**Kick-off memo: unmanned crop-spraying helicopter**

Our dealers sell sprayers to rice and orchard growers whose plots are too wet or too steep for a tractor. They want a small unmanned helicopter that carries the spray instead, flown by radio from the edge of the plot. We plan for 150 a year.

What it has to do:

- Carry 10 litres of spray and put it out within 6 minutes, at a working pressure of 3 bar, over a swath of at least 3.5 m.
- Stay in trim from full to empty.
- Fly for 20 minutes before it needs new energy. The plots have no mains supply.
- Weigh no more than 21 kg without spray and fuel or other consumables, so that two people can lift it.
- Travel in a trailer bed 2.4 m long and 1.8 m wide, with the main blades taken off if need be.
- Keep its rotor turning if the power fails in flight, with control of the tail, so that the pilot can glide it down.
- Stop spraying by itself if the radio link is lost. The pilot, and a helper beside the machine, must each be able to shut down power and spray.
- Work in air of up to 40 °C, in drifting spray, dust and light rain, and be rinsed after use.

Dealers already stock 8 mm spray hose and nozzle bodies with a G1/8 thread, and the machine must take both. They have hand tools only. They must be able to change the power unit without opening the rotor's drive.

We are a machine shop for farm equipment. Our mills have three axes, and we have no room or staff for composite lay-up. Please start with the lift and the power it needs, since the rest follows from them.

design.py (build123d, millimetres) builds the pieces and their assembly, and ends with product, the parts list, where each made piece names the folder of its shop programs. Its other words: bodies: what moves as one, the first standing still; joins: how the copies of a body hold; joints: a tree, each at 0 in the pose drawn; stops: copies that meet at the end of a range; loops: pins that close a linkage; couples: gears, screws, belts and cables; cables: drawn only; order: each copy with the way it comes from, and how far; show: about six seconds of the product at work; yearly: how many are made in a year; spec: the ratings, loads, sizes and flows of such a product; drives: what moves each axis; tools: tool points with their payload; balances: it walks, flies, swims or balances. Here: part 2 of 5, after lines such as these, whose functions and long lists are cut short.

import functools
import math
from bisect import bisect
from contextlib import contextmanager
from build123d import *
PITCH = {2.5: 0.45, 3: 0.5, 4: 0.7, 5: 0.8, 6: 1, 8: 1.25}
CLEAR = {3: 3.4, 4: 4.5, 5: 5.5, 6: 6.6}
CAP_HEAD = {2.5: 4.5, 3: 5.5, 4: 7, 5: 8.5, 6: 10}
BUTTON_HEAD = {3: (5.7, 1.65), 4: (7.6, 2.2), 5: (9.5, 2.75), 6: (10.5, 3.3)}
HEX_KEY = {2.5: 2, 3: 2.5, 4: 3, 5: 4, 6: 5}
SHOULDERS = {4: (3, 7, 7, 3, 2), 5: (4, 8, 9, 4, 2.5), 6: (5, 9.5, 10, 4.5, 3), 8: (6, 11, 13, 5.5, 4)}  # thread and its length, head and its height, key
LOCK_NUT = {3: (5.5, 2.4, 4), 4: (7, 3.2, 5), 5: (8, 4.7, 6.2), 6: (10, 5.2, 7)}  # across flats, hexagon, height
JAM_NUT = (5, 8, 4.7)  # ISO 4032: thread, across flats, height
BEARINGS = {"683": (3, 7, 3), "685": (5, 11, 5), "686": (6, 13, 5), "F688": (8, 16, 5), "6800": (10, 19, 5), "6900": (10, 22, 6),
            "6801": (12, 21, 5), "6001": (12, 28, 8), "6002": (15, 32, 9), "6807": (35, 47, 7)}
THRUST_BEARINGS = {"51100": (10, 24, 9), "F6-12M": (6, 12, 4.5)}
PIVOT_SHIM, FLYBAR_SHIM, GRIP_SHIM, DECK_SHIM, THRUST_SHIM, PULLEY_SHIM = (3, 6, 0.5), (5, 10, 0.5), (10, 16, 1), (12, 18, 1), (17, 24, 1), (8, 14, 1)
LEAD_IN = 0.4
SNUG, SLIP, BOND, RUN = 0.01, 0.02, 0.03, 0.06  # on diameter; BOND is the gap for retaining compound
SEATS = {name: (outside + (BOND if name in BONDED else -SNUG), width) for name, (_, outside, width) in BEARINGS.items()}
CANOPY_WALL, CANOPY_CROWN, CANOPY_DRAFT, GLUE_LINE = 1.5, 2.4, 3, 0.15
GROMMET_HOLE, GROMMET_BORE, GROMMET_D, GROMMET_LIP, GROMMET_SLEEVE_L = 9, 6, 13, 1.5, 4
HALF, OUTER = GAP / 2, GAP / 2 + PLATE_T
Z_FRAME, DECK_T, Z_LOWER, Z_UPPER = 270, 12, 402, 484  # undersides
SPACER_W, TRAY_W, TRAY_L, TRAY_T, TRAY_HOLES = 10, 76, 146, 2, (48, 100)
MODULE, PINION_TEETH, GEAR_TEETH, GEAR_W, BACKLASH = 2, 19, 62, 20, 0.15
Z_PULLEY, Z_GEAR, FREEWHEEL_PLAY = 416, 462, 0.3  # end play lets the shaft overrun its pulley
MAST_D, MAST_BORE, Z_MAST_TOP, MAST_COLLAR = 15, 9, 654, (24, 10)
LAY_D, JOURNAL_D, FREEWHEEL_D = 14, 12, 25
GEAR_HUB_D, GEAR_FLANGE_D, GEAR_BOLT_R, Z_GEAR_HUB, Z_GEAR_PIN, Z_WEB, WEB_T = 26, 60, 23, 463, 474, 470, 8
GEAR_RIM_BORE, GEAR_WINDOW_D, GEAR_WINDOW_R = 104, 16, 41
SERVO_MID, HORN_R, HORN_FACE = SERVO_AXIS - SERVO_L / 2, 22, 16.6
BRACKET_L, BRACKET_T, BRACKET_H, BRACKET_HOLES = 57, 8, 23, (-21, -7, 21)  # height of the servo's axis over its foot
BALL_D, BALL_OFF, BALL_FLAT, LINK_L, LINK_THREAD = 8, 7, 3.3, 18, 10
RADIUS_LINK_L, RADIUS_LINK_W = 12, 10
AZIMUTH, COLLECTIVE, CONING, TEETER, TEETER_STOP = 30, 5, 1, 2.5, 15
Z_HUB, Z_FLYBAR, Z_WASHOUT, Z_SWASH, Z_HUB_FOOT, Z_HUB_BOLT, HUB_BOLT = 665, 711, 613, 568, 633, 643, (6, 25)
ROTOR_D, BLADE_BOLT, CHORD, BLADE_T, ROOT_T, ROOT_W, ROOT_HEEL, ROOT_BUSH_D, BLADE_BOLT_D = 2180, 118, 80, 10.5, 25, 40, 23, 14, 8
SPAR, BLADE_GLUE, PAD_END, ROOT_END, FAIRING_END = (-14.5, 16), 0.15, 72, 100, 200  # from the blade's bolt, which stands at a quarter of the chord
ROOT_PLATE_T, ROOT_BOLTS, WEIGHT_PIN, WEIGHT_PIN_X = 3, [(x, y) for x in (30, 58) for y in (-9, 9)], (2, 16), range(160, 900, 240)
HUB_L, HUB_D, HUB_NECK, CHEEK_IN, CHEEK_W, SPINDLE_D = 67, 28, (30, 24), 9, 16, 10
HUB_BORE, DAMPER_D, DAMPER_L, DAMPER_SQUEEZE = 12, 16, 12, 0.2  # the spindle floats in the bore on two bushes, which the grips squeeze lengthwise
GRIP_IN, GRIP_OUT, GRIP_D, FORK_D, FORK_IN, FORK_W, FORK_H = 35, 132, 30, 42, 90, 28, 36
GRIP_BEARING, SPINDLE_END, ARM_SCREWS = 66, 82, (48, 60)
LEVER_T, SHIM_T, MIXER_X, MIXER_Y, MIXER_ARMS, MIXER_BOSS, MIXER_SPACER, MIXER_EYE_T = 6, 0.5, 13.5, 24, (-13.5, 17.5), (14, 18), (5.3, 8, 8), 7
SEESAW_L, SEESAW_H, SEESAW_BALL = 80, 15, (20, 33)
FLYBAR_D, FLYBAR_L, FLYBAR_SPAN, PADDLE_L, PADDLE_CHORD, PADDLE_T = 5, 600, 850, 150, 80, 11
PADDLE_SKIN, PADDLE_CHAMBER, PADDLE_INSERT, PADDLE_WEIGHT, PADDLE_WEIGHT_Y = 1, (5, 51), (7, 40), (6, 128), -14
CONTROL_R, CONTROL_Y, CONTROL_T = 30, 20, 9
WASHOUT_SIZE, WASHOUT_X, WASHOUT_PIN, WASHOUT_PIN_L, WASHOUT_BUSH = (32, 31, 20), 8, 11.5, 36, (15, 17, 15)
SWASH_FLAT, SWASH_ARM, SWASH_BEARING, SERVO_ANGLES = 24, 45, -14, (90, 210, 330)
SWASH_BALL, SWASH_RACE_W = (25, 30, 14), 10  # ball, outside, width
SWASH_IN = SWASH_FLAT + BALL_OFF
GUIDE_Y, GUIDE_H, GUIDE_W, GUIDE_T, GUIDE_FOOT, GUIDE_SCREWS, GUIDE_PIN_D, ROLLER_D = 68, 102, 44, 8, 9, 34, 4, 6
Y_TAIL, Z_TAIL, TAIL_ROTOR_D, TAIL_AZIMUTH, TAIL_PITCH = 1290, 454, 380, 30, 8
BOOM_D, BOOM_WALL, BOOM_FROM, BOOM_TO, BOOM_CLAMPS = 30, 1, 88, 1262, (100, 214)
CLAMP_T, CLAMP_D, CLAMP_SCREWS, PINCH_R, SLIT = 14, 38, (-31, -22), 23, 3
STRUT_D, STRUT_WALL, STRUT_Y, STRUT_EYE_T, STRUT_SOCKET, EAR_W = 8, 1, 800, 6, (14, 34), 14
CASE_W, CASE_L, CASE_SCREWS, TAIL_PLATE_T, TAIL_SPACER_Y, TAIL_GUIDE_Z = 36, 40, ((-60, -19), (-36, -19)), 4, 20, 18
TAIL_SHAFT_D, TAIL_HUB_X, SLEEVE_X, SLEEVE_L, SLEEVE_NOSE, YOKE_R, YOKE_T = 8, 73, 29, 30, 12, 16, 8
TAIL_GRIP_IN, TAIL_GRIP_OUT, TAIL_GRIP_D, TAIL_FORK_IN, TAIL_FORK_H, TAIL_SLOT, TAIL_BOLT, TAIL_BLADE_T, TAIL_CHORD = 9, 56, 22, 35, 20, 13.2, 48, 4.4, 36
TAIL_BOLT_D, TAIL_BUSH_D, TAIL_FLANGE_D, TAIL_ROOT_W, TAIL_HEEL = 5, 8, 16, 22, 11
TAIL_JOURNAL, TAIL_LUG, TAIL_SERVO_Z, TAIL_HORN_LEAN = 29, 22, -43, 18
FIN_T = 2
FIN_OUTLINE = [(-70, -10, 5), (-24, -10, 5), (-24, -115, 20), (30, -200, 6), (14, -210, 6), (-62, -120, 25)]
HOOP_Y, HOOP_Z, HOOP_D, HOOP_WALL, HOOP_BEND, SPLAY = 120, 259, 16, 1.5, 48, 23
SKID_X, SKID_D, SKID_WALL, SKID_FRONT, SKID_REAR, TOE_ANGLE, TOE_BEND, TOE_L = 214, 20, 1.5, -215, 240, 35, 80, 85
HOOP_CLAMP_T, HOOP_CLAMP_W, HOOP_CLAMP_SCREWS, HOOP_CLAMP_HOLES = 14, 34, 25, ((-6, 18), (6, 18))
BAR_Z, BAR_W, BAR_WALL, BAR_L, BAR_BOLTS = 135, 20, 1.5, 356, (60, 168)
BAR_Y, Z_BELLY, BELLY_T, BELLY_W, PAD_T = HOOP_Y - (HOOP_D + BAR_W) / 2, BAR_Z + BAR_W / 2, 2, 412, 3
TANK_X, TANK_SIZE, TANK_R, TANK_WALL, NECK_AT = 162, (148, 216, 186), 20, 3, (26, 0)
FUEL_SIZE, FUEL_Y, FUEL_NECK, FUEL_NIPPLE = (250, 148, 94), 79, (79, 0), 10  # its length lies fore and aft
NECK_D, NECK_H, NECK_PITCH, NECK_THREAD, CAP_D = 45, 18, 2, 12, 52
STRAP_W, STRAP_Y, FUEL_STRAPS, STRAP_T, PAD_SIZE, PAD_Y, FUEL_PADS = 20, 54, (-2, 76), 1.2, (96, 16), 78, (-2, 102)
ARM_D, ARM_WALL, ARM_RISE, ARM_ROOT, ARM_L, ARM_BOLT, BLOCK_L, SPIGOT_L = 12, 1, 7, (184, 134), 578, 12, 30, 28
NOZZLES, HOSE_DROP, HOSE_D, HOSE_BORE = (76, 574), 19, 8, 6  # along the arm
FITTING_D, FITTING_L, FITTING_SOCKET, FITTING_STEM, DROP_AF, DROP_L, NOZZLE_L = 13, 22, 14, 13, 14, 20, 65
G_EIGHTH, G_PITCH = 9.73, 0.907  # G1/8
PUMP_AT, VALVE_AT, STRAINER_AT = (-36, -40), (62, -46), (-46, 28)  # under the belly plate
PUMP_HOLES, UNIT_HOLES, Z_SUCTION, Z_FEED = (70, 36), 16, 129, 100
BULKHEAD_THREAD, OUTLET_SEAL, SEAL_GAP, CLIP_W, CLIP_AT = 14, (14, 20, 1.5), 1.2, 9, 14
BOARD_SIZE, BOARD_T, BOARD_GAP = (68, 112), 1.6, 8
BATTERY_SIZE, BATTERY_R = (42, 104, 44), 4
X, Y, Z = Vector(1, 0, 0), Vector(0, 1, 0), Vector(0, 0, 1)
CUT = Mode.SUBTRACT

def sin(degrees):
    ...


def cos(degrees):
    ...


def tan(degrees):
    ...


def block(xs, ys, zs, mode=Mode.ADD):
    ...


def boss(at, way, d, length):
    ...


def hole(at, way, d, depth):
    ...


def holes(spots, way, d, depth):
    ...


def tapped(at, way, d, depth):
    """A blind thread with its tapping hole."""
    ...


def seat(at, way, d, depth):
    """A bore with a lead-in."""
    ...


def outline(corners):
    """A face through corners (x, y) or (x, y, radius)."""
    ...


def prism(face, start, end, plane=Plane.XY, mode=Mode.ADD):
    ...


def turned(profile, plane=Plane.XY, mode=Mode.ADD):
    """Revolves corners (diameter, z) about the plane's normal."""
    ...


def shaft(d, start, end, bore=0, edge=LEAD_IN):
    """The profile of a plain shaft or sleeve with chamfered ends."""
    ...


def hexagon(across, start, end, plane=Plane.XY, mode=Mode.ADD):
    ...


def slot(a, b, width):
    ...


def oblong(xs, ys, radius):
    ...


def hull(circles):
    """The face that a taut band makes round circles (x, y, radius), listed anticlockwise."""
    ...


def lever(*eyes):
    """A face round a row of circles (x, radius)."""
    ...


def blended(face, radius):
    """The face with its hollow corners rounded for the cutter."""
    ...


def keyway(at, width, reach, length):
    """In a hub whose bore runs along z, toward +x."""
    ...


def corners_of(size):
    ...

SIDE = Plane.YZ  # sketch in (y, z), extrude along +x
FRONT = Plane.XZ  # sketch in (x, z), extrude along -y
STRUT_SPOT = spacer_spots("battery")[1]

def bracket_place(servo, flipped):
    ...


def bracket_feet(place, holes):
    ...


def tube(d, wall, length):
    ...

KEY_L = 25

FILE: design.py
def gear_face(teeth):
    """Involute teeth of 20 degrees, one of them on +x."""
    pitch = MODULE * teeth / 2
    base, tip, root = pitch * cos(20), pitch + MODULE, pitch - 1.25 * MODULE
    roll = lambda r: math.sqrt((r / base) ** 2 - 1) - math.acos(base / r)
    half = lambda r: (math.pi * MODULE / 2 - BACKLASH) / (2 * pitch) + roll(pitch) - roll(max(r, base))
    radii, edges = [root, pitch, tip], []
    for k in range(teeth):
        at = lambda r, side, k=k: Vector(r * math.cos(2 * math.pi * k / teeth + side * half(r)), r * math.sin(2 * math.pi * k / teeth + side * half(r)), 0)
        rising, falling = [at(r, -1) for r in radii], [at(r, 1) for r in radii[::-1]]
        for flank in (rising, falling):
            if base > root:
                foot = at(base, -1 if flank is rising else 1)
                edges.append(Edge.make_line(foot, flank[0 if flank is rising else 2]))
                flank = [foot, *flank[1:]] if flank is rising else [*flank[:2], foot]
            edges.append(Edge.make_three_point_arc(*flank))
        edges += [Edge.make_line(rising[2], falling[0]), Edge.make_line(falling[2], at(root, -1, k + 1))]
    return Face(Wire(edges))


def pinion_blank():
    with BuildPart() as blank:
        boss((0, 0, 0), Z, MODULE * (PINION_TEETH + 2), GEAR_W)
        seat((0, 0, GEAR_W), -Z, LAY_D, GEAR_W)
    return blank.part


def make_pinion():
    with BuildPart() as pinion:
        prism(gear_face(PINION_TEETH), 0, GEAR_W)
        seat((0, 0, GEAR_W), -Z, LAY_D, GEAR_W)
        keyway(0, 5, LAY_D / 2 + 2.3, GEAR_W)
    return pinion.part


GEAR_BOLTS = [(GEAR_BOLT_R * cos(a), GEAR_BOLT_R * sin(a)) for a in range(0, 360, 60)]


def main_gear_body(rim):
    web = Z_WEB - Z_GEAR
    with BuildPart() as gear:
        prism(rim, 0, GEAR_W)
        hole((0, 0, 0), Z, GEAR_RIM_BORE, web)
        hole((0, 0, web + WEB_T), Z, GEAR_RIM_BORE, GEAR_W)
        seat((0, 0, web), Z, GEAR_HUB_D, WEB_T)
        holes([(x, y, web) for x, y in GEAR_BOLTS], Z, CLEAR[4], WEB_T)
        with Locations((0, 0, GEAR_W)):
            with PolarLocations(GEAR_WINDOW_R, 6, 30):
                Hole(GEAR_WINDOW_D / 2, GEAR_W)
    return gear.part


def main_gear_blank():
    return main_gear_body(Face(Wire.make_circle(MODULE * (GEAR_TEETH + 2) / 2)))


def make_main_gear():  # acetal against the steel pinion, so that the open mesh runs dry
    return main_gear_body(gear_face(GEAR_TEETH))


def make_gear_hub():
    web, top = Z_WEB - Z_GEAR_HUB, Z_UPPER - Z_GEAR_HUB
    with BuildPart() as hub:
        turned([(MAST_D, 0), (GEAR_FLANGE_D, 0), (GEAR_FLANGE_D, web), (GEAR_HUB_D - SLIP, web), (GEAR_HUB_D - SLIP, top - 3),
                (GEAR_HUB_D - 2, top - 2), (20, top - 2), (20, top), (MAST_D + 0.8, top), (MAST_D, top - LEAD_IN)])
        hole((0, -GEAR_HUB_D, Z_GEAR_PIN - Z_GEAR_HUB), Y, 5, 2 * GEAR_HUB_D)
        holes(GEAR_BOLTS, Z, 4, web)
    return hub.part


Z_MAST = Z_LOWER + 3


def make_mast():
    with BuildPart() as mast:
        turned(shaft(MAST_D - 0.01, 0, Z_MAST_TOP - Z_MAST, MAST_BORE))
        for z, d in ((Z_GEAR_PIN, 5), (Z_HUB_BOLT, HUB_BOLT[0])):
            hole((0, -MAST_D, z - Z_MAST), Y, d, 2 * MAST_D)
    return mast.part


def make_mast_collar():  # it stands on the lower bearing, clear of the tail belt
    d, length = MAST_COLLAR
    with BuildPart() as collar:
        turned(shaft(d, 0, length, MAST_D + 0.05))
        hole((d / 2, 0, length / 2), -X, 4, d / 2)
    return collar.part


# Rotor head: x along the blades, y along the flybar, origin on the spindle

STOP_FLOOR = round(Z_FLYBAR - Z_HUB - SEESAW_H / 2 / cos(TEETER_STOP) - CHEEK_W / 2 * tan(TEETER_STOP), 1)
DAMPER_FLOOR = GRIP_IN - GRIP_SHIM[2] - DAMPER_L + DAMPER_SQUEEZE


def make_rotor_hub():  # the floor between its cheeks stops the seesaw before a paddle can reach the canopy
    foot, pivot = Z_HUB_FOOT - Z_HUB, Z_FLYBAR - Z_HUB
    with BuildSketch() as side:
        Circle(HUB_D / 2)
        add(oblong((-HUB_NECK[1] / 2, HUB_NECK[1] / 2), (foot, 0), 1))
        add(slot((0, 0), (0, pivot), CHEEK_W))
    with BuildPart() as hub:
        prism(blended(side.sketch.face(), 6.5), -HUB_NECK[0] / 2, HUB_NECK[0] / 2, SIDE)
        boss((-HUB_L / 2, 0, 0), X, HUB_D, HUB_L)
        block((-CHEEK_IN, CHEEK_IN), (-CHEEK_W, CHEEK_W), (STOP_FLOOR, pivot + CHEEK_W), CUT)
        hole((-HUB_L / 2, 0, 0), X, HUB_BORE, HUB_L)
        for s in (-1, 1):
            seat((s * HUB_L / 2, 0, 0), -X * s, DAMPER_D, HUB_L / 2 - DAMPER_FLOOR)
            hole((s * CHEEK_IN, 0, pivot), X * s, SEATS["683"][0], LEVER_T)
            hole((s * WASHOUT_PIN, 0, foot), Z, 3, 8)
            hole((s * WASHOUT_PIN, 0, foot), Z, 2.8, 10)
        seat((0, 0, foot), Z, MAST_D, Z_MAST_TOP - Z_HUB_FOOT)
        hole((0, -HUB_D, Z_HUB_BOLT - Z_HUB), Y, HUB_BOLT[0], 2 * HUB_D)
    return hub.part


def make_spindle():
    with BuildPart() as spindle:
        turned(shaft(SPINDLE_D, -SPINDLE_END, SPINDLE_END))
        for s in (-1, 1):
            tapped((0, 0, s * SPINDLE_END), -Z * s, 6, 16)
    return spindle.part


def grip_blank():
    outside, width = SEATS["6900"]
    step, bore = GRIP_BEARING + width, THRUST_BEARINGS["51100"][1] + 0.6
    with BuildPart() as blank:
        turned([(outside + 0.8, GRIP_IN), (GRIP_D - 2, GRIP_IN), (GRIP_D, GRIP_IN + 1), (GRIP_D, FORK_IN - 16), (FORK_D, FORK_IN - 4), (FORK_D, GRIP_OUT), (bore, GRIP_OUT),
                (bore, step), (outside + 0.8, step), (outside, step - LEAD_IN), (outside, GRIP_BEARING), (16, GRIP_BEARING), (16, GRIP_IN + width), (outside, GRIP_IN + width),
                (outside, GRIP_IN + LEAD_IN)], SIDE)
    return blank.part


def make_blade_grip():  # its slot is wider than its bore, so both cheeks are flat where they clamp the root
    with BuildPart() as grip:
        add(grip_blank())
        prism(outline([(0, -FORK_W / 2), (GRIP_OUT, -FORK_W / 2, 12), (GRIP_OUT, FORK_W / 2, 12), (0, FORK_W / 2)]), -FORK_H / 2, FORK_H / 2, mode=Mode.INTERSECT)
        prism(oblong((FORK_IN, GRIP_OUT + 10), (-ROOT_T / 2, ROOT_T / 2), 4.5), -FORK_D, FORK_D, FRONT, CUT)
        hole((BLADE_BOLT, 0, -FORK_H / 2), Z, BLADE_BOLT_D, FORK_H)
        for x in ARM_SCREWS:
            hole((x, -FORK_W / 2, 0), Y, 3, FORK_W / 2)
    return grip.part


def make_pitch_arm():
    pad, eye = (-FORK_W / 2, -FORK_W / 2 - LEVER_T), (MIXER_EYE_T - MIXER_Y, -MIXER_Y)
    end = ARM_SCREWS[1] + 6
    with BuildPart() as arm:
        prism(outline([(MIXER_X - 6, eye[1], 1.5), (30, eye[1], 10), (42, pad[1], 10), (end, pad[1], 2), (end, pad[0]), (42, pad[0], 4), (33, eye[0], 10), (MIXER_X - 6, eye[0], 1.5)]), -5.5, 5.5)
        hole((MIXER_X, eye[1], 0), Y, 5, MIXER_EYE_T)
        for x in ARM_SCREWS:
            hole((x, pad[1], 0), Y, CLEAR[3], LEVER_T)
    return arm.part


def make_mixing_lever():  # its two bearings stand to each side of the balls' plane
    d, length = MIXER_BOSS
    with BuildPart() as part:
        prism(lever((MIXER_ARMS[0], 3.5), (0, d / 2), (MIXER_ARMS[1], 3.5)), 0, LEVER_T)
        boss((0, 0, 0), Z, d, length)
        seat((0, 0, length), -Z, SEATS["685"][0], length)
        for x in MIXER_ARMS:
            hole((x, 0, 0), Z, 2.5, LEVER_T)
    return part.part


def make_seesaw():
    half, end, (reach, y) = CHEEK_IN - SHIM_T, SEESAW_L / 2, SEESAW_BALL
    one_side = [(-half, -end, 1), (reach, -end, 2), (reach, 5 - y, 2), (half, 11 - y, 5)]
    with BuildPart() as seesaw:
        prism(outline(one_side + [(-a, -b, r) for a, b, r in one_side]), -SEESAW_H / 2, SEESAW_H / 2)
        hole((0, -end, 0), Y, FLYBAR_D + 0.8, SEESAW_L)
        hole((-half, 0, 0), X, 3, 2 * half)
        for s in (-1, 1):
            seat((0, s * end, 0), -Y * s, *SEATS["685"])
            tapped((s * reach, -s * y, 0), -X * s, 2.5, 6.8)
    return seesaw.part


def make_flybar():
    with BuildPart() as flybar:
        turned(shaft(FLYBAR_D, -FLYBAR_L / 2, FLYBAR_L / 2, edge=0.5))
    return flybar.part


def make_control_arm():
    inner = SEESAW_L / 2 + SHIM_T
    with BuildPart() as arm:
        prism(outline([(-8, inner, 1), (7, inner, 1), (10, inner + 3, 4), (CONTROL_R - 3.5, inner + 3, 4), (CONTROL_R - 3.5, CONTROL_Y, 1), (CONTROL_R + 3.5, CONTROL_Y, 1),
                       (CONTROL_R + 3.5, inner + 8, 7), (-8, inner + 8, 1)]), -CONTROL_T / 2, CONTROL_T / 2)
        hole((0, inner, 0), Y, FLYBAR_D + 0.05, 8)
        hole((-8, inner + 4, 0), X, 4, 8)
        tapped((CONTROL_R, CONTROL_Y, 0), Y, 2.5, 7)
    return arm.part


def aerofoil(share, thickness):
    """Half the thickness of a symmetric NACA section with a blunt tail, at a share of its chord."""
    return 5 * (0.2969 * math.sqrt(share) - 0.126 * share - 0.3516 * share ** 2 + 0.2843 * share ** 3 - 0.1015 * share ** 4) * thickness + 0.4 * share


def round_nosed(x, front, upper):
    """A section at x through points (y, half thickness), its nose toward -y."""
    points = [Vector(x, y, -h) for y, h in upper[::-1]] + [Vector(x, front, 0)] + [Vector(x, y, h) for y, h in upper]
    return Wire([Edge.make_spline(points, parameters=list(range(len(points)))), Edge.make_line(points[-1], points[0])])


def square_ended(x, upper, lift=0.0):
    """A section at x through points (y, half thickness), cut off at both ends."""
    top, bottom = [[Vector(x, y, lift + s * h) for y, h in upper[::s]] for s in (1, -1)]
    side = lambda points: Edge.make_spline(points) if len(points) > 2 else Edge.make_line(*points)
    return Wire([side(top), Edge.make_line(top[-1], bottom[0]), side(bottom), Edge.make_line(bottom[-1], top[0])])


def wing_section(x, front, back, thickness, square=0.0):
    """A whole aerofoil; square blends it into a flat root."""
    flat = lambda s: thickness / 2 * (1 - (0.985 * (2 * s - 1) if s > 0.5 else 1 - 2 * s) ** 8) ** (1 / 4)
    shares = [(1 - cos(a)) / 2 for a in range(15, 181, 15)]
    return round_nosed(x, front, [(front + (back - front) * s, aerofoil(s, thickness) * (1 - square) + flat(s) * square) for s in shares])


def heel_corners(heel, pad, thickness):
    """Cut off, so that the blade can swing in its fork."""
    for s in (-1, 1):
        prism(outline([(-heel - 1, s * 0.4 * pad), (0.6 * pad - heel, s * (pad + 1)), (-heel - 1, s * (pad + 1))]), -thickness, thickness, mode=CUT)


# A main blade is a brass nose, an ash spar and a cedar tail, glued side by side, so that it balances on its bolt at a quarter of the chord.
# Its span lies level along x; the pad of its root leans by the coning.

BLADE_L, BLADE_NOSE, BLADE_TAIL = ROTOR_D / 2 - BLADE_BOLT, -CHORD / 4, 3 * CHORD / 4
ROOT_PAD_T = ROOT_T - 2 * (ROOT_PLATE_T + BLADE_GLUE)
BOLT_WAY = Vector(sin(CONING), 0, cos(CONING))
ROOT_HOLES = [(d, Vector(x * cos(CONING), y, -x * sin(CONING))) for d, spots in ((ROOT_BUSH_D, [(0, 0)]), (CLEAR[4], ROOT_BOLTS)) for x, y in spots]
WEIGHT_PIN_Y, WEIGHT_PIN_HOLE = BLADE_NOSE + 0.4, WEIGHT_PIN[0] + 0.1


def blade_points(ys):
    return [(y, aerofoil((y - BLADE_NOSE) / CHORD, BLADE_T)) for y in ys]


def spaced(start, end, count=6):
    return [start + (end - start) * k / count for k in range(count + 1)]


NOSE_POINTS = blade_points([BLADE_NOSE + (SPAR[0] - BLADE_GLUE - BLADE_NOSE) * share ** 2 for share in spaced(0, 1)[1:]])
TAIL_POINTS = blade_points(spaced(SPAR[1] + BLADE_GLUE, BLADE_TAIL))


def make_main_blade():
    pad = [(s * ROOT_W / 2, ROOT_PAD_T / 2) for s in (-1, 1)]
    sections = [*[square_ended(x, pad, -x * tan(CONING)) for x in (-ROOT_HEEL, PAD_END)], square_ended(ROOT_END, [(y, 0.42 * ROOT_PAD_T) for y in SPAR]),
                *[square_ended(x, blade_points(spaced(*SPAR))) for x in (FAIRING_END, BLADE_L)]]
    with BuildPart() as part:
        add(Solid.make_loft(sections, ruled=True))
        heel_corners(ROOT_HEEL, ROOT_W / 2, ROOT_T)
        for d, middle in ROOT_HOLES:
            hole(middle - BOLT_WAY * ROOT_T, BOLT_WAY, d, 2 * ROOT_T)
        holes([(x, WEIGHT_PIN_Y, 0) for x in WEIGHT_PIN_X], Y, WEIGHT_PIN[0], WEIGHT_PIN[1] + 0.5)
    return part.part


def edge_strip(section, joint, edge):
    """From the root's end to the tip, mitred at 45 degrees from its joint with the spar to its edge."""
    with BuildPart() as strip:
        extrude(Face(section), amount=BLADE_L - ROOT_END, dir=X)
        prism(outline([(ROOT_END, joint), (ROOT_END + 2 * abs(edge - joint), 2 * edge - joint), (ROOT_END, 2 * edge - joint)]), -BLADE_T, BLADE_T, mode=CUT)
    return strip.part


def make_nose_weight():
    with BuildPart() as weight:
        add(edge_strip(round_nosed(ROOT_END, BLADE_NOSE, NOSE_POINTS), NOSE_POINTS[-1][0], BLADE_NOSE))
        holes([(x, SPAR[0], 0) for x in WEIGHT_PIN_X], -Y, WEIGHT_PIN_HOLE, CHORD / 4)
    return weight.part


def make_trailing_edge():
    return edge_strip(square_ended(ROOT_END, TAIL_POINTS), TAIL_POINTS[0][0], BLADE_TAIL)


def make_root_plate():  # glued and bolted to each face of the root; the two take the blade's pull to the bush
    half, heel = ROOT_W / 2, 1 - ROOT_HEEL
    with BuildPart() as plate:
        prism(outline([(heel, -half, half - 1), (PAD_END, -half, 6), (PAD_END, half, 6), (heel, half, half - 1)]), 0, ROOT_PLATE_T)
        hole((0, 0, 0), Z, ROOT_BUSH_D, ROOT_PLATE_T)
        holes(ROOT_BOLTS, Z, CLEAR[4], ROOT_PLATE_T)
    return plate.part


def make_root_bush():
    with BuildPart() as bush:
        turned(shaft(ROOT_BUSH_D - 0.05, -ROOT_T / 2, ROOT_T / 2, BLADE_BOLT_D))
    return bush.part


PADDLE_ROOT = FLYBAR_SPAN / 2 - PADDLE_L
PADDLE_THREAD = FLYBAR_L / 2 - PADDLE_ROOT
FLYBAR_THREAD = PADDLE_THREAD + JAM_NUT[2] + 3.3


def make_paddle():  # hollow behind the flybar and weighted ahead of it, so that it balances on it and pulls it straight
    nose, tail, shoulder = -0.27 * PADDLE_CHORD, 0.73 * PADDLE_CHORD, PADDLE_L - 20
    rows = [(0, nose, tail, PADDLE_T), (shoulder, nose, tail, PADDLE_T), (PADDLE_L, 0.6 * nose, 0.9 * tail, 0.6 * PADDLE_T)]
    room = [(y, aerofoil((y - nose) / PADDLE_CHORD, PADDLE_T) - PADDLE_SKIN) for y in spaced(*PADDLE_CHAMBER)]
    with BuildPart() as paddle:
        add(Solid.make_loft([wing_section(*row) for row in rows], ruled=True))
        extrude(Face(square_ended(0, room)), amount=shoulder, dir=X, mode=CUT)
        hole((0, 14, 0), X, 3, PADDLE_L)  # drain
        for y, (d, length) in ((0, PADDLE_INSERT), (PADDLE_WEIGHT_Y, PADDLE_WEIGHT)):
            hole((0, y, 0), X, d + 0.2, length)
    return paddle.part


def make_paddle_insert():  # bonded into the paddle; the jam nut bears on its face
    with BuildPart() as insert:
        turned(shaft(PADDLE_INSERT[0], 0, PADDLE_INSERT[1]))
        tapped((0, 0, 0), Z, FLYBAR_D, PADDLE_THREAD + 2)
    return insert.part


def make_paddle_weight():
    with BuildPart() as weight:
        boss((0, 0, 0), X, *PADDLE_WEIGHT)
    return weight.part


def make_washout_base():
    length, width, height = WASHOUT_SIZE
    with BuildPart() as base:
        prism(outline([(-length / 2, -width / 2, 10), (length / 2, -width / 2, 3), (length / 2, width / 2, 10), (-length / 2, width / 2, 3)]), -height / 2, height / 2)
        seat((0, 0, height / 2), -Z, WASHOUT_BUSH[1], height)
        for s in (-1, 1):
            hole((s * WASHOUT_PIN, 0, -height / 2), Z, 3.1, height)
            tapped((s * WASHOUT_X, -s * width / 2, 0), Y * s, 3, 6.5)
    return base.part


WASHOUT_ARMS = (-CONTROL_R - WASHOUT_X, SWASH_IN - WASHOUT_X)
WASHOUT_REACH = WASHOUT_SIZE[1] / 2 + SHIM_T - RADIUS_LINK_W / 2


def make_washout_arm():
    with BuildPart() as arm:
        prism(lever((WASHOUT_ARMS[0], 3.5), (0, 6), (WASHOUT_ARMS[1], 4)), 0, LEVER_T)
        boss((WASHOUT_ARMS[1], 0, 0), -Z, 7, WASHOUT_REACH)
        seat((0, 0, 0), Z, SEATS["683"][0], LEVER_T)
        hole((WASHOUT_ARMS[0], 0, 0), Z, 2.5, LEVER_T)
        tapped((WASHOUT_ARMS[1], 0, -WASHOUT_REACH), Z, 3, 8)
    return arm.part


def make_radius_link():
    half = (RADIUS_LINK_W - 0.1) / 2
    with BuildPart() as link:
        prism(outline([(-4, -4, 3.9), (RADIUS_LINK_L, -4, 1), (RADIUS_LINK_L, 4, 1), (-4, 4, 3.9)]), -half, half)
        hole((0, 0, -half), Z, 4, 2 * half)
        tapped((RADIUS_LINK_L, 0, 0), -X, 3, 7)
    return link.part


def swash_inner_blank():
    (bore, width), race, half = BEARINGS["6807"][::2], SWASH_BALL[1] + BOND, SWASH_RACE_W / 2
    with BuildPart() as blank:
        turned([(28, SWASH_BEARING), (bore - 0.8, SWASH_BEARING), (bore - BOND, SWASH_BEARING + LEAD_IN), (bore - BOND, SWASH_BEARING + width), (38.5, SWASH_BEARING + width), (38.5, -4),
                (2 * SWASH_FLAT + 3, -4), (2 * SWASH_FLAT + 3, 4), (2 * SWASH_FLAT + 1, half), (race + 0.8, half), (race, half - LEAD_IN), (race, -half), (28, -half)])
    return blank.part


def make_swash_inner_ring():
    with BuildPart() as ring:
        add(swash_inner_blank())
        block((-SWASH_FLAT, SWASH_FLAT), (-SWASH_FLAT, SWASH_FLAT), (-20, 20), Mode.INTERSECT)
        for way in (X, Y, -X, -Y):
            hole(way * SWASH_FLAT, -way, 2.5, 12)
    return ring.part


def make_swash_outer_ring():
    _, outside, width = BEARINGS["6807"]
    top = SWASH_BEARING + width
    with BuildSketch() as plan:
        Circle(outside / 2 + 3)
        for angle in SERVO_ANGLES:
            add(Rot(0, 0, angle) * oblong((0, SWASH_ARM), (-4.5, 4.5), 1))
    with BuildPart() as ring:
        prism(blended(plan.sketch.face(), 8), SWASH_BEARING - 2, top)
        for angle in SERVO_ANGLES:
            prism(Rot(0, 0, angle) * oblong((SWASH_ARM - 6, SWASH_ARM), (-4.5, 4.5), 1), top, 4)
            way = Vector(cos(angle), sin(angle), 0)
            hole(way * SWASH_ARM, -way, 2.5, 6)
        seat((0, 0, top), -Z, *SEATS["6807"])
        hole((0, 0, top), -Z, outside - 3, width + 2)
    return ring.part


GUIDE_SLEEVE_L, ROLLER_FLOAT = 19, 2.5


def make_guide_sleeve():
    with BuildPart() as sleeve:
        turned(shaft(GUIDE_PIN_D - RUN, 0, GUIDE_SLEEVE_L, 2.6, 0.2))
    return sleeve.part


def make_guide_roller():
    with BuildPart() as roller:
        turned(shaft(ROLLER_D, 0, GUIDE_SLEEVE_L - 2 * ROLLER_FLOAT, GUIDE_PIN_D))
    return roller.part


# Tail

def make_tail_boom():
    return tube(BOOM_D, BOOM_WALL, BOOM_TO - BOOM_FROM)


STRUT_EYE_Z = -PINCH_R - 2
STRUT_FROM = Vector(OUTER + STRUT_EYE_T / 2, *STRUT_SPOT)
STRUT_TO = Vector((EAR_W + STRUT_EYE_T) / 2, STRUT_Y, Z_TAIL + STRUT_EYE_Z)
STRUT_SPAN = (STRUT_TO - STRUT_FROM).length
STRUT_TOE = math.degrees(math.asin((STRUT_FROM.X - STRUT_TO.X) / STRUT_SPAN))
STRUT_L = round(STRUT_SPAN - 2 * STRUT_SOCKET[0] - 3)


def make_strut():
    return tube(STRUT_D, STRUT_WALL, STRUT_L)


def make_strut_end():
    way = Vector(cos(STRUT_TOE), 0, sin(STRUT_TOE))
    start, end = STRUT_SOCKET
    with BuildPart() as part:
        prism(lever((0, 5.5), (start, 4)), -STRUT_EYE_T / 2, STRUT_EYE_T / 2)
        turned([(0, start - 3), (8, start - 3), (STRUT_D + 4, start), (STRUT_D + 4, end), (0, end)], Plane((0, 0, 0), Y, way))
        hole(way * end, -way, STRUT_D + 0.2, end - start - 1)
        hole((0, 0, -STRUT_EYE_T), Z, CLEAR[4], 2 * STRUT_EYE_T)
    return part.part


ANTENNA_SEAT = CLAMP_D / 2 + 9


def make_strut_clamp():
    with BuildSketch() as plan:
        Circle(CLAMP_D / 2 - 1)
        add(oblong((-EAR_W / 2, EAR_W / 2), (STRUT_EYE_Z - 6, ANTENNA_SEAT), 1.5))
    with BuildPart() as clamp:
        prism(blended(plan.sketch.face(), 2.2), -CLAMP_T / 2, CLAMP_T / 2)
        hole((0, 0, -CLAMP_T / 2), Z, BOOM_D, CLAMP_T)
        block((-SLIT / 2, SLIT / 2), (0, -40), (-CLAMP_T, CLAMP_T), CUT)
        hole((-EAR_W, STRUT_EYE_Z, 0), X, CLEAR[4], 2 * EAR_W)
        tapped((0, ANTENNA_SEAT, 0), -Y, 5, 8)
    return clamp.part


def make_tail_case():  # its rear face is the boom's end
    half = CASE_W / 2
    with BuildPart() as case:
        prism(outline([(-half, -24, 2), (half, -24, 2), (half, 10, 8), (EAR_W / 2 + 2, 17, 3.5), (EAR_W / 2 + 2, PINCH_R + 5, 2), (-EAR_W / 2 - 2, PINCH_R + 5, 2),
                       (-EAR_W / 2 - 2, 17, 3.5), (-half, 10, 8)]), 0, CASE_L, FRONT)
        seat((0, -CASE_L, 0), Y, BOOM_D, CASE_L)
        block((-SLIT / 2, SLIT / 2), (-CASE_L, 0), (0, 40), CUT)
        for y in CASE_PINCH:
            hole((0, y, PINCH_R), -X, CLEAR[4], 20)
            hole((0, y, PINCH_R), X, 4, 20)
        for y, z in CASE_SCREWS:
            for s in (-1, 1):
                tapped((s * half, y + Y_TAIL - BOOM_TO, z), -X * s, 3, 9.5)
    return case.part


CASE_PINCH = (-CASE_L + 8, -8)


def make_tail_plate():
    with BuildPart() as plate:
        prism(outline([(-66, -24, 4), (-30, -24, 4), (-20, -14, 8), (10, -14, 10), (TAIL_SPACER_Y + 7, -4, 5), (TAIL_SPACER_Y + 7, 4, 5), (5, TAIL_GUIDE_Z + 6, 6),
                       (-6, TAIL_GUIDE_Z + 6, 6), (-24, 6, 12), (-66, -8, 6)]), 0, TAIL_PLATE_T)
        seat((0, 0, TAIL_PLATE_T), -Z, SEATS["F688"][0], TAIL_PLATE_T)
        hole((0, TAIL_GUIDE_Z, 0), Z, 4.1, TAIL_PLATE_T)
        for x, y in (*CASE_SCREWS, (TAIL_SPACER_Y, 0)):
            hole((x, y, 0), Z, CLEAR[3], TAIL_PLATE_T)
    return plate.part


def make_tail_spacer():
    with BuildPart() as spacer:
        turned(shaft(7, 0, CASE_W))
        tapped((0, 0, 0), Z, 3, 9.5)
        tapped((0, 0, CASE_W), -Z, 3, 9.5)
    return spacer.part


TAIL_OUTER = CASE_W / 2 + TAIL_PLATE_T

TAIL_SERVO = Location(Plane((TAIL_OUTER - BRACKET_H, Y_TAIL - 4 - 2 * BALL_OFF - HORN_FACE, Z_TAIL + TAIL_SERVO_Z), Z, Y))
FIN_FEET = bracket_feet(bracket_place(TAIL_SERVO, True), BRACKET_HOLES[::2])


def make_tail_fin():  # also the guard that keeps the tail rotor off the ground
    with BuildPart() as fin:
        prism(outline(FIN_OUTLINE), 0, FIN_T)
        prism(outline([(-62, -32, 3), (-47, -32, 3), (-47, -92, 3), (-57, -92, 3)]), 0, FIN_T, mode=CUT)
        for x, y in (*CASE_SCREWS, *[(p.Y - Y_TAIL, p.Z - Z_TAIL) for p in FIN_FEET]):
            hole((x, y, 0), Z, CLEAR[3], FIN_T)
    return fin.part


# Tail rotor: z points from its hub to the case, x along the blades

TAIL_PULLEY_SCREW = TAIL_HUB_X + 11.5


def make_tail_shaft():
    head, r = TAIL_HUB_X + TAIL_OUTER, TAIL_SHAFT_D / 2
    with BuildPart() as part:
        turned([(0, -8), (2 * r - 0.8, -8), (2 * r, -8 + LEAD_IN), (2 * r, head), (10.5, head), (10.5, head + 2), (0, head + 2)])
        for z in (0, TAIL_PULLEY_SCREW):
            block((-r, r), (r - 0.5, r + 1), (z - 3, z + 3), CUT)
    return part.part


def tail_hub_blank():
    d = BEARINGS["686"][0]
    side = [(16, TAIL_GRIP_IN - 3), (12, TAIL_GRIP_IN - 1), (d + 2, TAIL_GRIP_IN - 1), (d + 2, TAIL_GRIP_IN), (d, TAIL_GRIP_IN), (d, TAIL_JOURNAL - 0.3), (d - 0.6, TAIL_JOURNAL), (0, TAIL_JOURNAL)]
    with BuildPart() as blank:
        turned([(d, -x) for d, x in side[::-1]] + side, SIDE)
    return blank.part


def make_tail_hub():
    with BuildPart() as hub:
        add(tail_hub_blank())
        hole((0, 0, -10), Z, TAIL_SHAFT_D, 20)
        hole((0, 10, 0), -Y, 4, 10)
        for s in (-1, 1):
            tapped((s * TAIL_JOURNAL, 0, 0), -X * s, 3, 8.5)
    return hub.part


TAIL_THRUST = TAIL_JOURNAL - BEARINGS["686"][2] - THRUST_BEARINGS["F6-12M"][2]


def make_tail_grip():  # its slot is wider than its bore, so both cheeks are flat
    outside, width = SEATS["686"]
    with BuildSketch() as section:
        Circle(TAIL_GRIP_D / 2)
        add(Rot(0, 0, TAIL_PITCH) * slot((-YOKE_R, 0), (0, 0), 6))
    with BuildPart() as grip:
        prism(blended(section.sketch.face(), 3.5), TAIL_GRIP_IN, TAIL_GRIP_IN + 7, SIDE)
        boss((TAIL_GRIP_IN, 0, 0), X, TAIL_GRIP_D, TAIL_GRIP_OUT - TAIL_GRIP_IN)
        hole((TAIL_GRIP_IN, 0, 0), X, 8.5, TAIL_GRIP_OUT)
        seat((TAIL_GRIP_IN, 0, 0), X, outside, width)
        hole((TAIL_THRUST, 0, 0), X, outside, TAIL_GRIP_OUT)
        prism(oblong((TAIL_FORK_IN, TAIL_GRIP_OUT + 5), (-TAIL_SLOT / 2, TAIL_SLOT / 2), 2.2), -TAIL_GRIP_D, TAIL_GRIP_D, FRONT, CUT)
        for s in (-1, 1):
            prism(oblong((TAIL_FORK_IN, TAIL_GRIP_OUT + 5), (s * TAIL_FORK_H / 2, s * TAIL_GRIP_D), 2.2), -TAIL_GRIP_D, TAIL_GRIP_D, FRONT, CUT)
        hole((TAIL_BOLT, 0, -TAIL_FORK_H / 2), Z, TAIL_BOLT_D, TAIL_FORK_H)
        hole((TAIL_GRIP_IN, -YOKE_R * cos(TAIL_PITCH), -YOKE_R * sin(TAIL_PITCH)), X, 2.5, 7)
    return grip.part


def make_tail_blade():  # glass-filled nylon
    nose, tail, pad, length = -0.3 * TAIL_CHORD, 0.7 * TAIL_CHORD, TAIL_ROOT_W / 2, TAIL_ROTOR_D / 2 - TAIL_BOLT
    rows = [(-TAIL_HEEL, -pad, pad, TAIL_BLADE_T, 1), (pad, -pad, pad, TAIL_BLADE_T, 1), (2 * pad, nose, 0.8 * pad + 0.2 * tail, TAIL_BLADE_T, 0.6),
            (3.5 * pad, nose, 0.25 * pad + 0.75 * tail, 0.97 * TAIL_BLADE_T, 0.12), (5 * pad, nose, tail, 0.94 * TAIL_BLADE_T),
            (length - TAIL_CHORD / 2, nose, tail, 0.94 * TAIL_BLADE_T), (length, 0.6 * nose, tail, 0.8 * TAIL_BLADE_T)]
    with BuildPart() as part:
        add(Solid.make_loft([wing_section(*row) for row in rows], ruled=True))
        heel_corners(TAIL_HEEL, pad, TAIL_BLADE_T)
        hole((0, 0, -TAIL_BLADE_T), Z, TAIL_BUSH_D + 0.1, 2 * TAIL_BLADE_T)
    return part.part


def make_tail_bush():  # one from each side of the root; they meet in its middle, and the cheeks clamp them
    under, top = TAIL_BLADE_T / 2 + 0.1, TAIL_SLOT / 2
    with BuildPart() as bush:
        turned([(TAIL_BOLT_D, 0), (TAIL_BUSH_D - 0.4, 0), (TAIL_BUSH_D, 0.2), (TAIL_BUSH_D, under), (TAIL_FLANGE_D, under), (TAIL_FLANGE_D, top - LEAD_IN),
                (TAIL_FLANGE_D - 2 * LEAD_IN, top), (TAIL_BOLT_D, top)])
    return bush.part


Z_YOKE = TAIL_HUB_X - SLEEVE_X - SLEEVE_L + SLEEVE_NOSE
Z_RING = Z_YOKE + YOKE_T + 2
TAIL_BALL_X = TAIL_GRIP_IN - BALL_OFF


def make_slider_sleeve():  # longer than its lug, so that it can't cock on the shaft
    with BuildPart() as sleeve:
        turned([(TAIL_SHAFT_D + RUN, 0), (9.4, 0), (10, LEAD_IN), (10, SLEEVE_L - 2), (12.8, SLEEVE_L - 2), (12.8, SLEEVE_L), (TAIL_SHAFT_D + RUN, SLEEVE_L)])
    return sleeve.part


def make_pitch_yoke():
    face = TAIL_BALL_X - RADIUS_LINK_W / 2
    one_side = [(face - 7, -YOKE_R - 4, 2), (face, -YOKE_R - 4, 1), (face, -9, 2.2), (5, -9, 4)]
    with BuildPart() as yoke:
        prism(outline(one_side + [(-x, -y, r) for x, y, r in one_side]), 0, YOKE_T)
        boss((0, 0, YOKE_T), Z, 12.8, 3)
        seat((0, 0, YOKE_T + 3), -Z, BEARINGS["6800"][0] + BOND, YOKE_T + 3)
        for s in (-1, 1):
            hole((s * face, -s * YOKE_R, YOKE_T / 2), -X * s, 3, 7)
    return yoke.part


def make_slider_ring():  # x aft, y up
    _, outside, width = BEARINGS["6800"]
    with BuildSketch() as plan:
        Circle(outside / 2 + 2.5)
        add(slot((0, -TAIL_LUG), (0, TAIL_GUIDE_Z), 8))
    with BuildPart() as ring:
        prism(blended(plan.sketch.face(), 4), 0, width + 2)
        seat((0, 0, width + 2), -Z, SEATS["6800"][0], width + 1)
        hole((0, 0, 0), Z, outside - 3, 1)
        hole((0, TAIL_GUIDE_Z, 0), Z, 4, width + 2)
        hole((-4, -TAIL_LUG, width / 2 + 1), X, 2.5, 8)
    return ring.part


# Landing gear and tanks

HOOP_H = HOOP_Z - SKID_D / 2
HOOP_CORNER = SKID_X - HOOP_H * tan(SPLAY)
LEG_L = HOOP_H / cos(SPLAY) - 1  # its end stands in a hole of the skid
HOOP_ROUND = HOOP_BEND * tan((90 - SPLAY) / 2)


def bent_tube(path, d, wall):
    with BuildPart() as part:
        with BuildSketch(Plane(path @ 0, z_dir=path % 0)):
            Circle(d / 2)
            Circle(d / 2 - wall, mode=CUT)
        sweep(path=path)
    return part.part


def make_hoop():
    foot = (HOOP_CORNER + LEG_L * sin(SPLAY), 0, -LEG_L * cos(SPLAY))
    with BuildLine() as path:
        FilletPolyline((-foot[0], 0, foot[2]), (-HOOP_CORNER, 0, 0), (HOOP_CORNER, 0, 0), foot, radius=HOOP_BEND)
    return bent_tube(path.wire(), HOOP_D, HOOP_WALL)


TOE_WAY = Vector(0, -cos(TOE_ANGLE), sin(TOE_ANGLE))
TOE_CORNER = Vector(0, SKID_FRONT - TOE_BEND * tan(TOE_ANGLE / 2), 0)
TOE_TIP = TOE_CORNER + TOE_WAY * (TOE_L + TOE_BEND * tan(TOE_ANGLE / 2))


def make_skid():
    with BuildLine() as path:
        FilletPolyline((0, SKID_REAR, 0), TOE_CORNER, TOE_TIP, radius=TOE_BEND)
    with BuildPart() as skid:
        add(bent_tube(path.wire(), SKID_D, SKID_WALL))
        for s in (-1, 1):
            hole((0, s * HOOP_Y, 0), Z, HOOP_D + 0.2, SKID_D)
    return skid.part


HOOP_CLAMP_H, HOOP_CAP_H = HOOP_CLAMP_HOLES[0][1] + 6, 12


def hoop_clamp_half(height):
    half = HOOP_CLAMP_W / 2
    with BuildPart() as part:
        prism(outline([(-half, 0.4), (half, 0.4), (half, height, 3), (-half, height, 3)]), -HOOP_CLAMP_T / 2, HOOP_CLAMP_T / 2)
        hole((0, 0, -HOOP_CLAMP_T), Z, HOOP_D, 2 * HOOP_CLAMP_T)
    return part.part


def make_hoop_clamp():
    with BuildPart() as clamp:
        add(hoop_clamp_half(HOOP_CLAMP_H))
        for x, y in HOOP_CLAMP_HOLES:
            hole((x, y, -HOOP_CLAMP_T / 2), Z, 4, HOOP_CLAMP_T)
        for s in (-1, 1):
            hole((s * HOOP_CLAMP_SCREWS / 2, 0, 0), Y, CLEAR[4], HOOP_CLAMP_H)
    return clamp.part


def make_hoop_cap():
    with BuildPart() as cap:
        add(hoop_clamp_half(HOOP_CAP_H))
        for s in (-1, 1):
            hole((s * HOOP_CLAMP_SCREWS / 2, 0, 0), Y, 4, HOOP_CAP_H)
    return cap.part


BAR_HOLES = [s * x for s in (-1, 1) for x in BAR_BOLTS]


def make_cross_bar():
    with BuildPart() as bar:
        Box(BAR_L, BAR_W, BAR_W)
        Box(BAR_L, BAR_W - 2 * BAR_WALL, BAR_W - 2 * BAR_WALL, mode=CUT)
        for x in BAR_HOLES:
            hole((x, 0, -BAR_W), Z, CLEAR[4], 2 * BAR_W)
    return bar.part


PUMP_SPOTS = [(PUMP_AT[0] + x, PUMP_AT[1] + y) for x, y in corners_of(PUMP_HOLES)]
VALVE_SPOTS, STRAINER_SPOTS = [[(x + s * UNIT_HOLES / 2, y) for s in (-1, 1)] for x, y in (VALVE_AT, STRAINER_AT)]
OUTLET_X, FUEL_FOOT = TANK_X + NECK_AT[0], FUEL_SIZE[1] / 2 - TANK_R - 1


def make_belly_plate():
    inner, depth = TANK_X - TANK_SIZE[0] / 2, BAR_Y + BAR_W / 2 - 1
    with BuildPart() as plate:
        prism(oblong((-BELLY_W / 2, BELLY_W / 2), (-depth, depth), 6), 0, BELLY_T)
        for s in (-1, 1):
            prism(oblong((s * (inner + 4), s * (OUTLET_X + 11)), (-26, 26), 8), 0, BELLY_T, mode=CUT)
            for y in FUEL_STRAPS:
                prism(oblong((s * FUEL_FOOT, s * (FUEL_SIZE[1] / 2 + 2)), (y - 12, y + 12), 2), 0, BELLY_T, mode=CUT)
            for t in (-1, 1):
                prism(oblong((s * (inner + 4), s * (inner + TANK_R + 1)), (t * STRAP_Y - 12, t * STRAP_Y + 12), 2), 0, BELLY_T, mode=CUT)
        for xs, ys in (((-24, 76), (18, 56)), ((-42, 42), (64, 88)), ((-76, 76), (-86, -68))):
            prism(oblong(xs, ys, 8), 0, BELLY_T, mode=CUT)
        for d, spots in ((CLEAR[4], [(x, s * BAR_Y) for x in BAR_HOLES for s in (-1, 1)]), (CLEAR[3], PUMP_SPOTS + VALVE_SPOTS + STRAINER_SPOTS)):
            holes(spots, Z, d, BELLY_T)
    return plate.part


def canister(size, neck_at, inset=0.0):
    """Stands on z = 0, its neck on top; with an inset, the room inside."""
    with BuildPart() as body:
        block(*[(-v / 2 + inset, v / 2 - inset) for v in size[:2]], (inset, size[2] - inset))
        fillet(body.edges(), TANK_R - inset)
        boss((*neck_at, size[2] - inset), Z, NECK_D - 2 * inset, NECK_H + 2 * inset + 6 * (not inset))
        root = body.edges().filter_by(GeomType.CIRCLE).filter_by(lambda e: abs(e.radius - NECK_D / 2 + inset) < 0.01).sort_by(Axis.Z)[0]
        fillet(root, 1.5 + inset)
    return body.part


def tank(size, neck_at):
    with BuildPart() as part:
        add(canister(size, neck_at))
        add(canister(size, neck_at, TANK_WALL), mode=CUT)
        hole((*neck_at, size[2] + NECK_H), Z, NECK_D + 2, 10)
    return part.part


def make_spray_tank():
    with BuildPart() as part:
        add(tank(TANK_SIZE, NECK_AT))
        hole((*NECK_AT, 0), Z, BULKHEAD_THREAD + 0.2, TANK_WALL)
    return part.part


def make_fuel_tank():  # its neck stands on top, behind the rear hoop
    return tank(FUEL_SIZE, FUEL_NECK)


def make_pad():
    with BuildPart() as pad:
        prism(oblong((-PAD_SIZE[0] / 2, PAD_SIZE[0] / 2), (-PAD_SIZE[1] / 2, PAD_SIZE[1] / 2), 3), 0, PAD_T)
    return pad.part


# Spray boom

ARM_WAY = Vector(cos(ARM_RISE), 0, sin(ARM_RISE))
ARM_START = Vector(ARM_ROOT[0] - BAR_L / 2, 0, ARM_ROOT[1] - BAR_Z)


def make_arm_block():  # origin at the end of the bar
    spigot = BAR_W / 2 - BAR_WALL - 0.1
    with BuildPart() as part:
        prism(outline([(0, -BAR_W / 2 - 3), (BLOCK_L, -BAR_W / 2 - 1, 2), (BLOCK_L, BAR_W / 2, 1), (0, BAR_W / 2)]), -BAR_W / 2, BAR_W / 2, FRONT)
        prism(oblong((-spigot, spigot), (-spigot, spigot), 2), -SPIGOT_L, 0, SIDE)
        hole(ARM_START, ARM_WAY, ARM_D + 0.1, BLOCK_L)
        hole((BAR_BOLTS[1] - BAR_L / 2, 0, -BAR_W), Z, CLEAR[4], 2 * BAR_W)
        hole(ARM_START + ARM_WAY * ARM_BOLT - Y * BAR_W, Y, CLEAR[3], 2 * BAR_W)
    return part.part


def make_spray_arm():
    with BuildPart() as arm:
        add(tube(ARM_D, ARM_WALL, ARM_L))
        hole((0, -ARM_D, ARM_BOLT), Y, CLEAR[3], 2 * ARM_D)
    return arm.part


def make_nozzle_clip():  # one of two halves; origin on the arm's axis
    with BuildPart() as clip:
        prism(outline([(0.4, 9), (9, 9, 5), (9, -HOSE_DROP - 9.5, 5), (0.4, -HOSE_DROP - 9.5)]), -CLIP_W / 2, CLIP_W / 2, SIDE)
        for z, d in ((0, ARM_D), (-HOSE_DROP, FITTING_D)):
            hole((-CLIP_W, 0, z), X, d, 2 * CLIP_W)
        hole((0, 0, CLIP_SCREW), Y, CLEAR[3], 10)
    return clip.part


CLIP_SCREW = -(HOSE_DROP + (ARM_D - FITTING_D) / 2) / 2


def make_nozzle_drop():  # G1/8 at both ends
    with BuildPart() as drop:
        hexagon(DROP_AF, -DROP_L, 0)
        turned([(0, -DROP_L), (8.2, -DROP_L), (8.2, -DROP_L - 1.6), (G_EIGHTH, -DROP_L - 1.6), (G_EIGHTH, -DROP_L - 6.3), (G_EIGHTH - 1.4, -DROP_L - 7), (0, -DROP_L - 7)])
        hole((0, 0, 0), -Z, G_EIGHTH, 8)
        hole((0, 0, 0), -Z, 8.8, 11)
        hole((0, 0, 0), -Z, 5, DROP_L + 7)
    return drop.part


def make_power_board():
    with BuildPart() as board:
        prism(oblong((-BOARD_SIZE[0] / 2, BOARD_SIZE[0] / 2), (-BOARD_SIZE[1] / 2, BOARD_SIZE[1] / 2), 3), 0, BOARD_T)
        holes(corners_of(TRAY_HOLES), Z, 3.2, BOARD_T)
    return board.part


# Bought: fasteners and bearings

def shank(d, length):
    return [(0, -length), (0.78 * d, -length), (d, 0.12 * d - length), (d, 0)]


def cap_screw(d, length):
    with BuildPart() as screw:
        turned(shank(d, length) + [(CAP_HEAD[d], 0), (CAP_HEAD[d], 0.9 * d), (0.9 * CAP_HEAD[d], d), (0, d)])
        hexagon(HEX_KEY[d], 0.45 * d, d, mode=CUT)
    return screw.part


def button_screw(d, length):
    head, height = BUTTON_HEAD[d]
    with BuildPart() as screw:
        turned(shank(d, length) + [(head, 0), (head, 0.15 * height), (0.9 * head, 0.42 * height), (0.72 * head, 0.75 * height), (0.44 * head, height), (0, height)])
        hexagon(0.63 * d, 0.35 * height, height, mode=CUT)
    return screw.part


def set_screw(d, length):
    with BuildPart() as screw:
        turned(shank(d, length) + [(0, 0)])
        hexagon(d / 2, -0.39 * length, 0, mode=CUT)
    return screw.part


def shoulder_screw(d, length):  # ISO 7379; origin at the end of its shoulder
    m, reach, head, height, across = SHOULDERS[d]
    neck = m - 1.6 * PITCH[m]
    with BuildPart() as screw:
        turned([(0, -reach), (0.8 * m, -reach), (m, 0.1 * m - reach), (m, -m / 2), (neck, -m / 2), (neck, 0), (d - 0.03, 0), (d - 0.03, length), (head, length), (head, length + height), (0, length + height)])
        hexagon(across, length + height / 2, length + height, mode=CUT)
    return screw.part


def lock_nut(d):
    across, flats, height = LOCK_NUT[d]
    with BuildPart() as nut:
        hexagon(across, 0, flats)
        turned([(0, 0), (0.94 * across, 0), (0.94 * across, 0.9 * height), (0.8 * across, height), (0, height)])
        hole((0, 0, 0), Z, d, height)
    return nut.part


def thin_nut(d, across, height):
    with BuildPart() as nut:
        hexagon(across, 0, height)
        hole((0, 0, 0), Z, d, height)
    return nut.part


def washer(bore, outside, thickness):
    return tube(outside, (outside - bore) / 2, thickness)


def dowel(d, start, end):
    with BuildPart() as pin:
        turned(shaft(d, start, end, edge=0.1 * d))
    return pin.part


def parallel_key(width):  # DIN 6885 A; along z, its back toward +x
    with BuildPart() as key:
        prism(slot((0, (width - KEY_L) / 2), (0, (KEY_L - width) / 2), width), 0, width, SIDE)
    return key.part


def raceway(name, play):
    bore, outside, width = BEARINGS[name]
    land, floor = bore + 0.32 * (outside - bore), bore + 0.2 * (outside - bore)
    return [(land + 30 * play, 0.7 * width - play), (floor + play, 0.6 * width - play), (floor + play, 0.4 * width + play), (land + 30 * play, 0.3 * width + play)]


def inner_ring(name):
    bore, outside, width = BEARINGS[name]
    land, edge = bore + 0.32 * (outside - bore), 0.03 * (outside - bore)
    with BuildPart() as ring:
        turned([(bore + 2 * edge, 0), (land, 0), *raceway(name, 0)[::-1], (land, width), (bore + 2 * edge, width), (bore, width - edge), (bore, edge)])
    return ring.part


def outer_ring(name):
    bore, outside, width = BEARINGS[name]
    seal, rim = bore + 0.32 * (outside - bore) + 0.6, outside - 0.14 * (outside - bore)
    back = [(outside + 2, 0), (outside + 2, 1), (outside, 1)] if name.startswith("F") else [(outside, 0)]
    with BuildPart() as ring:
        turned([(seal, 0.3), (rim, 0.3), (rim, 0), *back, (outside, width), (rim, width), (rim, width - 0.3), (seal, width - 0.3), *raceway(name, 0.02)])
    return ring.part


def housing_washer(name):  # with its cage of balls
    bore, outside, height = THRUST_BEARINGS[name]
    with BuildPart() as part:
        add(washer(1.1 * bore, outside, 0.3 * height))
        with Locations((0, 0, 0.48 * height)):
            Torus((bore + outside) / 4, 0.22 * height)
    return part.part


def shaft_washer(name):
    bore, outside, height = THRUST_BEARINGS[name]
    with BuildPart() as part:
        turned(shaft(outside - 0.2, 0.7 * height, height, bore, 0.2))
    return part.part


def make_damper():
    with BuildPart() as bush:
        turned(shaft(DAMPER_D, 0, DAMPER_L, SPINDLE_D, 1))
    return bush.part


def make_grommet():
    under = -CANOPY_WALL - GROMMET_LIP
    with BuildPart() as grommet:
        turned([(GROMMET_BORE, under), (GROMMET_D - 1, under), (GROMMET_D, under + 0.5), (GROMMET_D, -CANOPY_WALL), (GROMMET_HOLE, -CANOPY_WALL), (GROMMET_HOLE, 0),
                (GROMMET_D, 0), (GROMMET_D, GROMMET_LIP - 0.5), (GROMMET_D - 1, GROMMET_LIP), (GROMMET_BORE, GROMMET_LIP)])
    return grommet.part


def make_tube_plug():
    bore = SKID_D - 2 * SKID_WALL
    with BuildPart() as plug:
        turned([(0, 0), (bore - 2.4, 0), (bore - 2.4, -11), (bore - 1, -11), (bore + 0.4, -9), (bore + 0.4, -2), (bore - 0.2, -1), (bore - 0.2, 0), (SKID_D, 0), (SKID_D, 2), (SKID_D - 2, 3), (0, 3)])
    return plug.part


def band(circles, thickness, width):
    with BuildPart() as part:
        prism(hull([(x, y, r + thickness) for x, y, r in circles]), -width / 2, width / 2)
        prism(hull(circles), -width / 2, width / 2, mode=CUT)
    return part.part


def strap(size, radius, feet, under, width):
    """Hook-and-loop webbing round a case that stands on y = 0, and round the plate below it."""
    x, low, high = size[0] / 2 - radius, radius, size[1] - radius
    return band([(feet[0], -under, 0), (feet[1], -under, 0), (x, low, radius), (x, high, radius), (-x, high, radius), (-x, low, radius)], STRAP_T, width)


def make_tank_strap():
    return strap(TANK_SIZE[::2], TANK_R, (TANK_R + 1 - TANK_SIZE[0] / 2, BELLY_W / 2 - TANK_X), PAD_T + BELLY_T, STRAP_W)


def make_fuel_strap():
    return strap(FUEL_SIZE[1:], TANK_R, (-FUEL_FOOT, FUEL_FOOT), PAD_T + BELLY_T, STRAP_W)


def make_battery_strap():  # round the whole tray
    x, high = BATTERY_SIZE[0] / 2 - BATTERY_R, BATTERY_SIZE[2] - BATTERY_R
    side = [(TRAY_W / 2, -PAD_T - TRAY_T, 0), (TRAY_W / 2, -PAD_T, 0), (x, high, BATTERY_R)]
    return band(side + [(-x, y, r) for x, y, r in side[::-1]], STRAP_T, STRAP_W)
